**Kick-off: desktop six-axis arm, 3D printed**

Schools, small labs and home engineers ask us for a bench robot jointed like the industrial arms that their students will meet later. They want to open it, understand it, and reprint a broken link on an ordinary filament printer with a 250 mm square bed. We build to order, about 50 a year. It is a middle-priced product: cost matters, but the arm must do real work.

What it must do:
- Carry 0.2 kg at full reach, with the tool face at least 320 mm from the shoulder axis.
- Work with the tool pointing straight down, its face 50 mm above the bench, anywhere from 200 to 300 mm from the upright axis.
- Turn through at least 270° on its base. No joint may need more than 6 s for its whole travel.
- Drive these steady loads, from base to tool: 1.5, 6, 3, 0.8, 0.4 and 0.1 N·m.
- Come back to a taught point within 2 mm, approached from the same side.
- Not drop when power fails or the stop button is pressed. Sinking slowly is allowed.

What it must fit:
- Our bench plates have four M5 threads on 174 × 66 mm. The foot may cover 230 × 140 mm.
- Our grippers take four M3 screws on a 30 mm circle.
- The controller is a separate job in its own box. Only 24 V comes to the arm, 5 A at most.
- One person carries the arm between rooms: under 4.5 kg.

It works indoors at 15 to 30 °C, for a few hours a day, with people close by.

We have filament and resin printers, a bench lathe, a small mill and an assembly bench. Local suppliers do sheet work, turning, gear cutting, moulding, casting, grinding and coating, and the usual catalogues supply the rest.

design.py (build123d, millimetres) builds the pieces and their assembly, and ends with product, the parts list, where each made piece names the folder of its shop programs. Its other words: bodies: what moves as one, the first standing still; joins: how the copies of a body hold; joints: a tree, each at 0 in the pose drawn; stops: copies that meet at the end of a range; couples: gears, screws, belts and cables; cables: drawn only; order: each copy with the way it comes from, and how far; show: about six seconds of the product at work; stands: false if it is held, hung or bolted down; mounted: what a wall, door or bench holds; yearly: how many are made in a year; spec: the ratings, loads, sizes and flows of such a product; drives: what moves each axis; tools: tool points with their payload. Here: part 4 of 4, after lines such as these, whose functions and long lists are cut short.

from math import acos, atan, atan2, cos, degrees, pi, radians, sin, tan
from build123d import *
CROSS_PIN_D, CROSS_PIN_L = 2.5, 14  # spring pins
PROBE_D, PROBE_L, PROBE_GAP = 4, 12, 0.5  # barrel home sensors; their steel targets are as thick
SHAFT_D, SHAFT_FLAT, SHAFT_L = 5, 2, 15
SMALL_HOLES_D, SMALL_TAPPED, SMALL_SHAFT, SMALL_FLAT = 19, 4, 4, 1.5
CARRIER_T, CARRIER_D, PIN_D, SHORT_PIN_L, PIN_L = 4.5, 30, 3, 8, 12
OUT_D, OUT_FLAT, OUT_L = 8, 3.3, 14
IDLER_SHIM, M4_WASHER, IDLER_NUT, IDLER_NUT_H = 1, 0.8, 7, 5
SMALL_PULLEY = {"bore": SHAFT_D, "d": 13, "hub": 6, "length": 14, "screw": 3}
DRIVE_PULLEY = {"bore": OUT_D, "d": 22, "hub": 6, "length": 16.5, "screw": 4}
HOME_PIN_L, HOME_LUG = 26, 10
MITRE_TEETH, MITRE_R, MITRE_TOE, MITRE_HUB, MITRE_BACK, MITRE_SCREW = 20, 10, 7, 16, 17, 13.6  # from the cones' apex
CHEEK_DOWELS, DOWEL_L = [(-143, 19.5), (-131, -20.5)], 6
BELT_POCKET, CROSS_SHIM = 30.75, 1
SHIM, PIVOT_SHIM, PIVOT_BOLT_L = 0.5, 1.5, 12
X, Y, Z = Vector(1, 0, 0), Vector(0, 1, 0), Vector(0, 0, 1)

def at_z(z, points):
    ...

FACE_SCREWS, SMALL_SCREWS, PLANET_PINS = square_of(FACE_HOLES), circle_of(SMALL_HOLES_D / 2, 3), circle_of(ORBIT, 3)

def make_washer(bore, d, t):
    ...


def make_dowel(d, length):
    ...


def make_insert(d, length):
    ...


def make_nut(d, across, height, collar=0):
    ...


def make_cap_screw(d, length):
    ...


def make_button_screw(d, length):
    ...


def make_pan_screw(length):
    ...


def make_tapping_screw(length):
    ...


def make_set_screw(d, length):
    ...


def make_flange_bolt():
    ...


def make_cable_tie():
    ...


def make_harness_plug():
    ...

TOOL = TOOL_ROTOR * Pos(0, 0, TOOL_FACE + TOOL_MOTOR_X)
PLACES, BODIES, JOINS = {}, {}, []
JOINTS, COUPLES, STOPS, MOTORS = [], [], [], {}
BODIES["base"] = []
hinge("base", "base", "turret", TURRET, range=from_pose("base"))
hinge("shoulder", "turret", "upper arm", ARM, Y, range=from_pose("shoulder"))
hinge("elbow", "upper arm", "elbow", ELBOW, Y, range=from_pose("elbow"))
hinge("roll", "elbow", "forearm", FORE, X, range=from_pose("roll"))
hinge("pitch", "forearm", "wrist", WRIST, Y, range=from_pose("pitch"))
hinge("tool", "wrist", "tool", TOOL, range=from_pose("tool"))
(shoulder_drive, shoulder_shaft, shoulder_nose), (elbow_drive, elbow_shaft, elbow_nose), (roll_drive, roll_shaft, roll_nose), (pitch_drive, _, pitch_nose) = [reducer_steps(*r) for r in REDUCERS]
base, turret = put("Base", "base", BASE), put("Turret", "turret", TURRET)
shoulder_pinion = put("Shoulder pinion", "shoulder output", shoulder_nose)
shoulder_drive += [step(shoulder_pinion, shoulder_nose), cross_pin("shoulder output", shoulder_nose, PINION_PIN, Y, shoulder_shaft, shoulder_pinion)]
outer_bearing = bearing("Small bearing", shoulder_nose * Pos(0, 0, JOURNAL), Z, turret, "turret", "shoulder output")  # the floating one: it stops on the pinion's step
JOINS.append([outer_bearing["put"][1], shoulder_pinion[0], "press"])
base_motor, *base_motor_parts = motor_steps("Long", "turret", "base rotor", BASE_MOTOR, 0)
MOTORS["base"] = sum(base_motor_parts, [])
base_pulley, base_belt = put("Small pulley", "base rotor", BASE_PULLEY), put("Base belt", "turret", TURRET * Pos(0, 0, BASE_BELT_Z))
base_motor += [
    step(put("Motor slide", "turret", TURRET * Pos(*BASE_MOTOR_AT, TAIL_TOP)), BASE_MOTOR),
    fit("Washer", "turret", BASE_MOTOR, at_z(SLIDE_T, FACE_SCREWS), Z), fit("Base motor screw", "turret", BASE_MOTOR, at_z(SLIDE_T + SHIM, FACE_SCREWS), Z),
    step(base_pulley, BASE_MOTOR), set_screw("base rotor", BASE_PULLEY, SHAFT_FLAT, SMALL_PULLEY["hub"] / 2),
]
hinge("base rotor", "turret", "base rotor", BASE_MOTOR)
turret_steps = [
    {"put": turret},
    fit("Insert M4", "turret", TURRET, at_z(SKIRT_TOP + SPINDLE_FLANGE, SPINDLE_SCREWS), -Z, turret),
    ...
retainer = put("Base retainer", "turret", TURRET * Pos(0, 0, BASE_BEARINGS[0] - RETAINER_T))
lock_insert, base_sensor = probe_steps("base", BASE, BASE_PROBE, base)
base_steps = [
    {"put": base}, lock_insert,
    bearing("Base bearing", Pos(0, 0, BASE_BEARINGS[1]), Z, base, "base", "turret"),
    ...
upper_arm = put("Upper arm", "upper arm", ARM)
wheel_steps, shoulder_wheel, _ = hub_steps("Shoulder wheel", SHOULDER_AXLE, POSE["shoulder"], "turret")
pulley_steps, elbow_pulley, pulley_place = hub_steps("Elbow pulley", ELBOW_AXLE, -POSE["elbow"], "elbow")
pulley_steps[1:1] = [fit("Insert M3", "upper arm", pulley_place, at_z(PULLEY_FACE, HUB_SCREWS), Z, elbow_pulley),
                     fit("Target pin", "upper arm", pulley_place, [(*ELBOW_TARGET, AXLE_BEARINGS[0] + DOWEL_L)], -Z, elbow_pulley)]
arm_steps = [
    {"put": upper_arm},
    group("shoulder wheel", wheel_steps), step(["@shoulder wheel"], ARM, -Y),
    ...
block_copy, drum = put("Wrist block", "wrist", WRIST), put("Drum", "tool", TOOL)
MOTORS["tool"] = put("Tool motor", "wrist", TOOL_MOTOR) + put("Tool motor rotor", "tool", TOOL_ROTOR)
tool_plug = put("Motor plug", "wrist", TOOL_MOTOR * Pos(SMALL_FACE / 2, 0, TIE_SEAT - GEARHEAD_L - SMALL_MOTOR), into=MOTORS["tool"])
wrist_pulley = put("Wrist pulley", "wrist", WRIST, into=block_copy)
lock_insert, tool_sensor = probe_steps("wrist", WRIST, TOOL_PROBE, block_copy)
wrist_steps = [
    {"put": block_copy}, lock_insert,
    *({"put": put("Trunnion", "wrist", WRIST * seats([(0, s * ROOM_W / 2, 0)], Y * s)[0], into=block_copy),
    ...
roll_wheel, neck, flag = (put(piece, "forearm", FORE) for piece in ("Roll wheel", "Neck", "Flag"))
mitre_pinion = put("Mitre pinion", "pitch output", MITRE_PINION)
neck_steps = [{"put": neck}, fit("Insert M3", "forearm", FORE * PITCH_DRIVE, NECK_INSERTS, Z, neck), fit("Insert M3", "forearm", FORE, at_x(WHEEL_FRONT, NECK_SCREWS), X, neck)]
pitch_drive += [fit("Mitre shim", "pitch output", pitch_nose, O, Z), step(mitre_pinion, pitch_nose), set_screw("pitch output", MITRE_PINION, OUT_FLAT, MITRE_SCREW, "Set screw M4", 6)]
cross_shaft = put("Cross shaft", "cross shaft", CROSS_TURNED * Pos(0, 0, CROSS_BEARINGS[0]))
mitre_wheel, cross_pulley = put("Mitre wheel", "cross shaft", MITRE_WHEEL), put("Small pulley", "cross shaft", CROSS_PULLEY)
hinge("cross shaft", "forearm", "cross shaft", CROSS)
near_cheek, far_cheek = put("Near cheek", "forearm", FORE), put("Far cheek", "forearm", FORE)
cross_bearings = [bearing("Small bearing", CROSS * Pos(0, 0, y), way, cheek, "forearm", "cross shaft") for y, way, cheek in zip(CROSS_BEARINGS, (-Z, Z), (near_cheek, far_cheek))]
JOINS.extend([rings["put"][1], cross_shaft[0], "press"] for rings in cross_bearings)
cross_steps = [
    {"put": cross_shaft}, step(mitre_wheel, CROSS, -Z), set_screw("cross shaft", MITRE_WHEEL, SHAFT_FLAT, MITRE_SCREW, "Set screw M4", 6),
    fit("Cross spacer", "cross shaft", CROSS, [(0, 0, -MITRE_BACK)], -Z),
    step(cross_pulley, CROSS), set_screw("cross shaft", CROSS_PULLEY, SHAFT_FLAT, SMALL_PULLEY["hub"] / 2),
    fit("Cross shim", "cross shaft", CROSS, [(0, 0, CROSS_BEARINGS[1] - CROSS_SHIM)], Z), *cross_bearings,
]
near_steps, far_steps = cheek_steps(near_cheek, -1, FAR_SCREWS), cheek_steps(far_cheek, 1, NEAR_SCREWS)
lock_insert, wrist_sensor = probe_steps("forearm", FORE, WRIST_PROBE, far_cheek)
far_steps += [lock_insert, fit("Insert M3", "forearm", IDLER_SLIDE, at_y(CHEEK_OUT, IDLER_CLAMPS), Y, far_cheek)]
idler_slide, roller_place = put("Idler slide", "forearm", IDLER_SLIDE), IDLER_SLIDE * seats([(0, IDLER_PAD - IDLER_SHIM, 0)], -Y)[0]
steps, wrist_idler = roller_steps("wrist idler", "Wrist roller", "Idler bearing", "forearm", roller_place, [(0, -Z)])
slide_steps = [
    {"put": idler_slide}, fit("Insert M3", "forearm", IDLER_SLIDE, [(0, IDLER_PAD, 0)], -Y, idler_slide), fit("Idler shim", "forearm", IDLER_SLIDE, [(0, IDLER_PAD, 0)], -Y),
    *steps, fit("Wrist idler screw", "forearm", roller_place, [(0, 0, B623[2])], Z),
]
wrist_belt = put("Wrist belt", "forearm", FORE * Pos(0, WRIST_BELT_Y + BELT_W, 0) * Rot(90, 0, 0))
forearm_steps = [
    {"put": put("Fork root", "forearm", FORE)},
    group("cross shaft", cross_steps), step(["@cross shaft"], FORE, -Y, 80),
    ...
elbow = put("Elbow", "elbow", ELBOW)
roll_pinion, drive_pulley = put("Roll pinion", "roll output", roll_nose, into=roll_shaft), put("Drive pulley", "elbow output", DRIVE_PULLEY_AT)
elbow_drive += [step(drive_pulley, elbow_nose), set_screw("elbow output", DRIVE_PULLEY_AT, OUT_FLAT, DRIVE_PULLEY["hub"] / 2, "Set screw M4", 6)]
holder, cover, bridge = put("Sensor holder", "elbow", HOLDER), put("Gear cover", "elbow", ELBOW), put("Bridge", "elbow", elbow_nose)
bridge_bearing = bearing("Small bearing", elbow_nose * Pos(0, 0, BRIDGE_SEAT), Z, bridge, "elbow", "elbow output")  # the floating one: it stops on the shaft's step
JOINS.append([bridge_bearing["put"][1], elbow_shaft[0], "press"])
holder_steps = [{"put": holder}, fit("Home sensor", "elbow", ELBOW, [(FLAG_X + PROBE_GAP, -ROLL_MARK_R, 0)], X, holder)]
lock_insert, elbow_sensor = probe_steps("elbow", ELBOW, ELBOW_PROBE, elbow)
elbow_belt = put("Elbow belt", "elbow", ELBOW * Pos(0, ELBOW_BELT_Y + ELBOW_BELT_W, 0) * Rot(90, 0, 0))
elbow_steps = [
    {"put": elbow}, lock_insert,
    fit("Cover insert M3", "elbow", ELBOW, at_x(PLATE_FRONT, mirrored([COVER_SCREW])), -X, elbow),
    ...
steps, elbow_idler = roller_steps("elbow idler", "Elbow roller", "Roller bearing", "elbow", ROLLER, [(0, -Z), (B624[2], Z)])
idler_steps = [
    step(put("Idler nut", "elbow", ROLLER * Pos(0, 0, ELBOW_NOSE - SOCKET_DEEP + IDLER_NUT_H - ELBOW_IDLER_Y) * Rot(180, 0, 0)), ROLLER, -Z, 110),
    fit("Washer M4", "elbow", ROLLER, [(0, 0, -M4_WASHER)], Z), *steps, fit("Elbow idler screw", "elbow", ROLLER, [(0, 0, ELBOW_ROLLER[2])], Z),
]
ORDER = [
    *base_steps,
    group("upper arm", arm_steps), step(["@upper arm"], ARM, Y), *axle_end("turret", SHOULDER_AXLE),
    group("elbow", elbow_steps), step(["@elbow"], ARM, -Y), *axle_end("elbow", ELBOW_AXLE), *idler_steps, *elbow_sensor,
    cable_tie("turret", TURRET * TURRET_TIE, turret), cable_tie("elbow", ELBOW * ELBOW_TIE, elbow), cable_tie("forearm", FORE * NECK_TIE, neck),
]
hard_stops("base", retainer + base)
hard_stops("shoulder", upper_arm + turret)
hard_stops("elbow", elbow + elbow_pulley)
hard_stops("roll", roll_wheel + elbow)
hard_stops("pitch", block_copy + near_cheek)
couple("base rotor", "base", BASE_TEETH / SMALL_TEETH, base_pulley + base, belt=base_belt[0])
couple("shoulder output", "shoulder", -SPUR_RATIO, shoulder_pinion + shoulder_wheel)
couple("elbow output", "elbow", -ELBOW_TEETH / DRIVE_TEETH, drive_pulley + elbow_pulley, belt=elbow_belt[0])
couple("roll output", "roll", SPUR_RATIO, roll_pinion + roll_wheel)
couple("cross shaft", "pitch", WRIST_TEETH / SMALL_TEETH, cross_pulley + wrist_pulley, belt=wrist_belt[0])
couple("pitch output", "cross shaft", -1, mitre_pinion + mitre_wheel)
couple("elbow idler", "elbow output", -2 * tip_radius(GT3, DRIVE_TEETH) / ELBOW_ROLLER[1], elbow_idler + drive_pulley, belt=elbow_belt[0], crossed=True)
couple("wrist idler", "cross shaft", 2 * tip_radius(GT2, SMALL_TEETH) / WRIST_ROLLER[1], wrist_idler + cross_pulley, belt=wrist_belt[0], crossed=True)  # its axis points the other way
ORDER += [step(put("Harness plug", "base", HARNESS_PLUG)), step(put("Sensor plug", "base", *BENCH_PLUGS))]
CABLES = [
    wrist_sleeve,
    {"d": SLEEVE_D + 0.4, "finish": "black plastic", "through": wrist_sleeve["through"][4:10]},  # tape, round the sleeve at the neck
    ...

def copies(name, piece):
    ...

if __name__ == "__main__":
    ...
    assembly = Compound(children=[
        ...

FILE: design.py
        *copies("Wrist idler screw", make_button_screw(3, 10)),  # Wrist idler screw
        *copies("Elbow idler screw", make_button_screw(4, 25)),  # Elbow idler screw
        *copies("Tool motor screw", make_cap_screw(2, 6)),  # Tool motor screw
        *copies("Tapping screw", make_tapping_screw(9.5)),  # Tapping screw
        *copies("Ear screw", make_tapping_screw(13)),  # Ear screw
        *copies("Lock screw", make_tapping_screw(22)),  # Lock screw
        *copies("Sensor screw", make_tapping_screw(22)),  # Sensor screw
        *copies("Holder screw", make_pan_screw(6)),  # Holder screw
        *copies("Flat tie screw", make_pan_screw(16)),  # Flat tie screw
        *copies("Set screw", make_set_screw(3, 4)),  # Set screw
        *copies("Set screw M4", make_set_screw(4, 6)),  # Set screw M4
        *copies("Insert M3", make_insert(3, 5)),  # Insert M3
        *copies("Cover insert M3", make_insert(3, 3)),  # Cover insert M3
        *copies("Sensor insert M3", make_insert(3, 3)),  # Sensor insert M3
        *copies("Short insert M3", make_insert(3, 4)),  # Short insert M3
        *copies("Insert M4", make_insert(4, 8)),  # Insert M4
        *copies("Axle nut", make_nut(5, 8, 4.7, 1.5)),  # Axle nut
        *copies("Idler nut", make_nut(4, IDLER_NUT, 3.2, 1.8)),  # Idler nut
        *copies("Washer", make_washer(3.2, 7, SHIM)),  # Washer
        *copies("Planet pin", make_dowel(PIN_D, PIN_L)),  # Planet pin
        *copies("Short planet pin", make_dowel(PIN_D, SHORT_PIN_L)),  # Short planet pin
        *copies("Target pin", make_dowel(PROBE_D, DOWEL_L)),  # Target pin
        *copies("Roll dowel", make_dowel(PIN_D, PIN_L)),  # Roll dowel
        *copies("Dowel", make_dowel(PIN_D, DOWEL_L)),  # Dowel
        *copies("Home pin", make_dowel(PROBE_D, HOME_PIN_L)),  # Home pin
        *copies("Pivot shim", make_washer(6.1, 12, PIVOT_SHIM)),  # Pivot shim
        *copies("Mitre shim", make_washer(8.1, 10, SHIM)),  # Mitre shim
        *copies("Cross shim", make_washer(5.1, 7, CROSS_SHIM)),  # Cross shim
        *copies("Idler shim", make_washer(3.1, 6, IDLER_SHIM)),  # Idler shim
        *copies("Washer M4", make_washer(4.3, 9, M4_WASHER)),  # Washer M4
        *copies("Cross pin", make_dowel(CROSS_PIN_D, CROSS_PIN_L)),  # Cross pin
        *copies("Cable tie", make_cable_tie()),  # Cable tie
        *copies("Harness plug", make_harness_plug()),  # Harness plug
        *copies("Pivot bolt", make_flange_bolt()),  # Pivot bolt
    ])


BLACK, SILVER, YELLOW, WHITE = "#1d1c1a plastic", "#b4b0a6 plastic", "#f2c500 plastic", "white plastic"
STEEL, ALU, HARD_ALU, ACETAL = "free-cutting steel 11SMnPb30", "aluminium 6061-T6", "aluminium 7075-T6", "acetal (POM)"
SHEET_STEEL, SHEET_ALU = "steel DC01", "aluminium 5052-H32"
LONG_NAME = "stepper motor NEMA 17 x 58, 0.65 N m, 2 A, flatted shaft 5 x 15"
FLAT_NAME = "stepper motor NEMA 17 x 24, 0.13 N m, 1 A, flatted shaft 5 x 15"
ROUND_NAME = "stepper motor NEMA 14 round 36.5 x 20, 0.1 N m, 1 A, flatted shaft 5 x 15"
SMALL_NAME = "stepper motor NEMA 8 x 28, 0.016 N m, 0.2 A, with planetary gearbox 22 mm 19:1, flatted shaft 4 x 15"


def printed(folder, finish):
    return {"folder": folder, "material": "PETG", "finish": finish}


def machined(folder, material):
    return {"folder": folder, "material": material, "finish": {STEEL: "steel", SHEET_STEEL: "blackened steel", ACETAL: WHITE}.get(material, "aluminium")}


def tapped(d, pitch, start, end):
    return {"male": False, "d": d, "pitch": pitch, "from": start, "to": end}


def male(d, pitch, length):
    return {"male": True, "d": d, "pitch": pitch, "from": [0, 0, 0], "to": [0, 0, -length]}


def timing_pulley(name, grams, bore, d, hub, length, screw):
    thread = tapped(screw, {3: 0.5, 4: 0.7}[screw], (d / 2, 0, hub / 2), (bore / 2, 0, hub / 2))
    return {"bought": f"timing pulley {name}", "finish": "aluminium", "material": "aluminium", "grams": grams, "threads": [thread]}


def mitre_gear(bore, grams):
    thread = tapped(4, 0.7, (MITRE_HUB / 2, 0, MITRE_SCREW), (bore / 2, 0, MITRE_SCREW))
    return {"bought": f"mitre gear module 1, {MITRE_TEETH} teeth, C45, bore {bore}", "finish": "steel", "material": "steel C45", "grams": grams, "threads": [thread]}


def timing_belt(name, grams):
    return {"bought": f"closed timing belt {name}", "finish": "black rubber", "material": "rubber", "grams": grams}


def drive(joint, rated, peak, speed):
    return {"joint": joint, "by": MOTORS[joint], "rated": rated, "peak": peak, "speed": speed, "brake": False}


MOTOR_THREADS = [tapped(3, 0.5, p, Vector(p) - Z * 12) for p in at_z(0, FACE_SCREWS)]
# Joint torque = (0.707 x holding torque x set current / rated current - the motor's drag) x ratio x efficiency (0.95 for the base, 0.72 for the others).
# The drivers hold at the rest current, run at the second, and take the third only on ramps.
#            ratio   rpm   drag, N m   rest, run, ramp, A   run, ramp, N m
#  base       6       60   0.025       0.5   1.3   1.7      1.56   2.08
#  shoulder  73      365   0.025       0.4   0.65  0.9      6.5    9.6
#  elbow     75      560   0.025       0.2   0.4   0.45     3.6    4.2
#  roll      73     1100   0.008       0.15  0.3   0.5      1.03   2.0
#  pitch     62.5    940   0.005       0.1   0.2   0.35     0.41   0.89
#  tool      19      380   0.001       0.1   0.15  0.18     0.10   0.13    (1.1 W of heat as it runs)
# A motor slips before a tooth breaks: pushed to that, the shoulder loads its acetal planets to 45 MPa, its printed ring to 29 and its 7075 wheel to 84.
DRIVES = [drive("base", 1.5, 2, 60), drive("shoulder", 6, 9, 30), drive("elbow", 3, 4, 45), drive("roll", 0.8, 2, 90), drive("pitch", 0.4, 0.8, 90), drive("tool", 0.1, 0.12, 120)]

product = {
    "name": "3D printed six-axis desktop arm",
    "yearly": 50,
    "pieces": {
        "Base": printed("base", SILVER),
        "Base spindle": printed("base_spindle", BLACK),
        "Base retainer": printed("base_retainer", BLACK),
        "Turret": printed("turret", BLACK),
        "Motor plate": printed("motor_plate", SILVER),
        "Pitch plate": printed("pitch_plate", SILVER),
        "Ring housing": printed("ring_housing", BLACK),
        "Carrier": printed("carrier", WHITE),
        "Elbow pulley": printed("elbow_pulley", BLACK),
        "Upper arm": printed("upper_arm", BLACK),
        "Cable clamp": printed("cable_clamp", BLACK),
        "Elbow": printed("elbow", BLACK),
        "Bridge": printed("bridge", BLACK),
        "Elbow roller": printed("elbow_roller", BLACK),
        "Gear cover": printed("gear_cover", YELLOW),
        "Sensor holder": printed("sensor_holder", BLACK),
        "Roll pinion": printed("roll_pinion", WHITE),
        "Roll wheel": printed("roll_wheel", BLACK),
        "Neck": printed("neck", BLACK),
        "Flag": printed("flag", SILVER),
        "Fork root": printed("fork_root", BLACK),
        "Near cheek": printed("near_cheek", BLACK),
        "Far cheek": printed("far_cheek", BLACK),
        "Idler slide": printed("idler_slide", BLACK),
        "Wrist roller": printed("wrist_roller", BLACK),
        "Wrist block": printed("wrist_block", BLACK),
        "Wrist pulley": printed("wrist_pulley", BLACK),
        "Drum": printed("drum", BLACK),
        "Motor slide": machined("motor_slide", SHEET_ALU),
        "Vane": machined("vane", SHEET_STEEL),
        "Sun": machined("sun", STEEL),
        "Second sun": machined("second_sun", STEEL),
        "Planet": machined("planet", ACETAL),
        "Narrow planet": machined("narrow_planet", ACETAL),
        "Shoulder wheel": machined("shoulder_wheel", HARD_ALU),
        "Output shaft": machined("output_shaft", STEEL),
        "Elbow shaft": machined("elbow_shaft", STEEL),
        "Shoulder pinion": machined("shoulder_pinion", STEEL),
        "Cross shaft": machined("cross_shaft", STEEL),
        "Axle": machined("axle", ALU),
        "Base spacer": machined("base_spacer", ALU),
        "Axle spacer": machined("axle_spacer", ALU),
        "Axle cap": machined("axle_cap", ALU),
        "Roll spacer": machined("roll_spacer", ALU),
        "Roll cap": machined("roll_cap", ALU),
        "Pivot spacer": machined("pivot_spacer", ALU),
        "Cross spacer": machined("cross_spacer", ALU),
        "Trunnion": machined("trunnion", ALU),
        "Tool hub": machined("tool_hub", ALU),
        "Mitre pinion": mitre_gear(OUT_D, 11),
        "Mitre wheel": mitre_gear(SHAFT_D, 13),
        "Long motor": {"bought": LONG_NAME, "finish": "#26241f paint", "material": "steel", "grams": 370, "threads": MOTOR_THREADS},
        "Long motor rotor": {"bought": LONG_NAME, "finish": "steel", "material": "steel", "grams": 100},
        "Long tie screw": {"bought": "pan head screw DIN 7985 M3x50", "finish": "zinc steel", "material": "steel", "grams": 2.5, "threads": [male(3, 0.5, 50)]},
        "Flat motor": {"bought": FLAT_NAME, "finish": "#26241f paint", "material": "steel", "grams": 110, "threads": MOTOR_THREADS},
        "Flat motor rotor": {"bought": FLAT_NAME, "finish": "steel", "material": "steel", "grams": 30},
        "Round motor": {"bought": ROUND_NAME, "finish": "#26241f paint", "material": "steel", "grams": 65},
        "Round motor rotor": {"bought": ROUND_NAME, "finish": "steel", "material": "steel", "grams": 20},
        "Tool motor": {"bought": SMALL_NAME, "finish": "#26241f paint", "material": "steel", "grams": 98, "threads": [tapped(2, 0.4, p, Vector(p) - Z * SMALL_TAPPED) for p in at_z(0, SMALL_SCREWS)]},
        "Tool motor rotor": {"bought": SMALL_NAME, "finish": "steel", "material": "steel", "grams": 12},
        "Motor plug": {"bought": "keyed plug and socket JST PH 6, 2 A", "finish": "white plastic", "material": "PA6", "grams": 1},
        "Sensor plug": {"bought": "keyed plug and socket, in line, Molex PicoBlade 3, 1 A", "finish": "white plastic", "material": "PA6", "grams": 0.3},
        "Small pulley": timing_pulley("GT2 16 teeth, bore 5", 4, **SMALL_PULLEY),
        "Drive pulley": timing_pulley("GT3 3 mm pitch, 20 teeth, bore 8", 10, **DRIVE_PULLEY),
        "Base belt": timing_belt("GT2 290 x 6", 3),
        "Elbow belt": timing_belt("GT3 237-3M x 9", 6),
        "Wrist belt": timing_belt("GT2 150 x 6", 2),
        "Block sensor": {"bought": "inductive proximity sensor SN04-N 24 V", "finish": "#12a8e6 plastic", "material": "ABS", "grams": 20},
        "Home sensor": {"bought": "inductive proximity sensor 4 x 12, range 1 mm, 24 V", "finish": "stainless steel", "material": "stainless steel 304", "grams": 1},
        "Base bearing outer ring": {"bought": "ball bearing 6807-2RS 35 x 47 x 7", "finish": "steel", "material": "bearing steel 100Cr6", "grams": 17},
        "Base bearing inner ring": {"bought": "ball bearing 6807-2RS 35 x 47 x 7", "finish": "steel", "material": "bearing steel 100Cr6", "grams": 10},
        "Axle bearing outer ring": {"bought": "BEARING 6804"},
        "Axle bearing inner ring": {"bought": "BEARING 6804"},
        "Roll bearing outer ring": {"bought": "BEARING 6803"},
        "Roll bearing inner ring": {"bought": "BEARING 6803"},
        "Reducer bearing outer ring": {"bought": "BEARING 688"},
        "Reducer bearing inner ring": {"bought": "BEARING 688"},
        "Pivot bearing outer ring": {"bought": "BEARING 6800"},
        "Pivot bearing inner ring": {"bought": "BEARING 6800"},
        "Small bearing outer ring": {"bought": "ball bearing MR115-2RS 5 x 11 x 4", "finish": "steel", "material": "bearing steel 100Cr6", "grams": 1},
        "Small bearing inner ring": {"bought": "ball bearing MR115-2RS 5 x 11 x 4", "finish": "steel", "material": "bearing steel 100Cr6", "grams": 0.5},
        "Idler bearing outer ring": {"bought": "BEARING 623"},
        "Idler bearing inner ring": {"bought": "BEARING 623"},
        "Roller bearing outer ring": {"bought": "BEARING 624"},
        "Roller bearing inner ring": {"bought": "BEARING 624"},
        "Reducer screw": {"bought": "ISO4762 M3x45"},
        "Pitch reducer screw": {"bought": "ISO4762 M3x50"},
        "Shoulder axle screw": {"bought": "ISO4762 M3x40", "finish": "zinc steel"},
        "Elbow axle screw": {"bought": "ISO4762 M3x14"},
        "Shoulder bolt": {"bought": "ISO4762 M5x80", "finish": "zinc steel"},
        "Elbow bolt": {"bought": "ISO4762 M5x50"},
        "Roll bolt": {"bought": "ISO4762 M5x40"},
        "Spindle screw": {"bought": "ISO4762 M4x40"},
        "Hub screw": {"bought": "ISO4762 M3x16"},
        "Bridge screw": {"bought": "ISO4762 M3x16"},
        "Base motor screw": {"bought": "ISO4762 M3x8"},
        "Slide screw": {"bought": "ISO4762 M3x8"},
        "Cover screw": {"bought": "ISO4762 M3x10"},
        "Fork screw": {"bought": "ISO4762 M3x60"},
        "Neck screw": {"bought": "ISO4762 M3x12"},
        "Wrist idler screw": {"bought": "ISO7380 M3x10"},
        "Elbow idler screw": {"bought": "ISO7380 M4x25"},
        "Tool motor screw": {"bought": "ISO4762 M2x6"},
        "Tapping screw": {"bought": "TAPPING 2.9x9.5"},
        "Ear screw": {"bought": "TAPPING 2.9x13"},
        "Lock screw": {"bought": "TAPPING 2.9x22"},
        "Sensor screw": {"bought": "TAPPING 2.9x22"},
        "Holder screw": {"bought": "ISO7045 M3x6"},
        "Flat tie screw": {"bought": "ISO7045 M3x16"},
        "Set screw": {"bought": "ISO4026 M3x4"},
        "Set screw M4": {"bought": "ISO4026 M4x6"},
        "Insert M3": {"bought": "INSERT M3x5"},
        "Cover insert M3": {"bought": "INSERT M3x3"},
        "Sensor insert M3": {"bought": "INSERT M3x3"},
        "Short insert M3": {"bought": "INSERT M3x4"},
        "Insert M4": {"bought": "INSERT M4x8"},
        "Axle nut": {"bought": "ISO7040 M5"},
        "Idler nut": {"bought": "ISO10511 M4"},
        "Washer": {"bought": "ISO7089 M3"},
        "Planet pin": {"bought": "ISO2338 3x12"},
        "Short planet pin": {"bought": "ISO2338 3x8"},
        "Target pin": {"bought": "ISO2338 4x6"},
        "Roll dowel": {"bought": "ISO2338 3x12"},
        "Dowel": {"bought": "ISO2338 3x6"},
        "Home pin": {"bought": "ISO2338 4x26"},
        "Pivot shim": {"bought": "shim washer DIN 988 6 x 12 x 1.5", "finish": "steel", "material": "steel", "grams": 1},
        "Mitre shim": {"bought": "shim washer 8 x 10 x 0.5", "finish": "steel", "material": "steel", "grams": 0.1},
        "Cross shim": {"bought": "shim washer 5 x 7 x 1", "finish": "steel", "material": "steel", "grams": 0.2},
        "Idler shim": {"bought": "shim washer DIN 988 3 x 6 x 1", "finish": "steel", "material": "steel", "grams": 0.2},
        "Washer M4": {"bought": "ISO7089 M4"},
        "Cross pin": {"bought": "spring pin ISO 8752 2.5 x 14", "finish": "steel", "material": "spring steel", "grams": 0.3},
        "Cable tie": {"bought": "cable tie 2.5 x 100, cut short", "finish": "black plastic", "material": "PA6", "grams": 0.2},
        "Harness plug": {"bought": "keyed plug D-sub 37 with hood, 5 A", "finish": "dark grey plastic", "material": "ABS", "grams": 35},
        "Pivot bolt": {"bought": "hexagon flange bolt DIN 6921 M6x12", "finish": "brass", "material": "steel", "grams": 6, "threads": [male(6, 1, PIVOT_BOLT_L)]},
    },
    "bodies": BODIES,
    "joins": JOINS,
    # With the shoulder over 25 degrees back, short of the vane's end, the controller keeps the elbow between -40 and -20:
    # higher, the elbow's drive would meet the base's motor; lower, the fork would meet the shoulder's sensor.
    "joints": JOINTS,
    "stops": STOPS,
    "couples": COUPLES,
    "drives": DRIVES,
    "tools": [{"on": "Tool hub-1", "at": TOOL.position, "payload_kg": 0.2}],
    # The controller stands in its own earthed cabinet; only 24 V reaches the arm. Its 24 V 5 A supply feeds, through a 5 A fuse and the relay
    # that the latching stop button drops, six stepper drivers, set as listed with the drives. Each motor has four leads of 0.35 mm2 (4 A).
    # As it drops, at a stop or a power cut, that relay's break contacts short the windings of the shoulder's and the elbow's motors:
    # the stretched arm then sinks at under 1 degree a second. There are no brakes, encoders or fans.
    # A second rail, 24 V, fused at 0.5 A ahead of the relay, feeds the six home sensors; each has three leads, a keyed plug, and an opto-coupled input.
    # Homing works from any pose, slowly and at the run current. The shoulder goes first: forward if the vane covers its sensor, otherwise back, to the vane's edge.
    # Elbow, pitch, tool and base then turn one way, to a mark at the end of the range. The roll, and a shoulder that was past its vane, turn round at their hard stop.
    # Harness plug: pins 1 to 24 the motors, 25 to 30 the sensors' outputs, 31 to 33 their supply, 34 to 37 their return.
    # Wrist sleeve: tool and pitch motors and sensors. Rear sleeve: elbow and roll motors and sensors. Turret sleeve: base and shoulder motors.
    # All three enter the trunk; the base's and the shoulder's sensors are plugged in on the bench.
    "cables": CABLES,
    "order": ORDER,
    "stands": False,
    "mounted": ["Base-1"],  # by four M5 bolts of the bench
    "show": [
        {"move": {"base": -45, "shoulder": -30, "elbow": -5, "pitch": -52}, "seconds": 1.1},
        {"move": {"shoulder": -42, "elbow": 3, "pitch": -48, "tool": 70}, "seconds": 0.7},
        {"move": {"base": 5, "shoulder": -15, "elbow": 40, "roll": 70, "pitch": 25, "tool": 0}, "seconds": 1.1},
        {"move": {"base": 60, "shoulder": -40, "elbow": 2, "roll": 0, "pitch": -49, "tool": -120}, "seconds": 1.2},
        {"move": {"base": 25, "shoulder": -12, "elbow": 25, "roll": -70, "pitch": 30, "tool": -50}, "seconds": 1.1},
        {"move": {"base": 0, "shoulder": 0, "elbow": 0, "roll": 0, "pitch": 0, "tool": 0}, "seconds": 0.9},
    ],
    "spec": {"grams": 3500, "volts": 24, "loads": [{"joint": d["joint"], "newton_metres": d["rated"]} for d in DRIVES]},
}
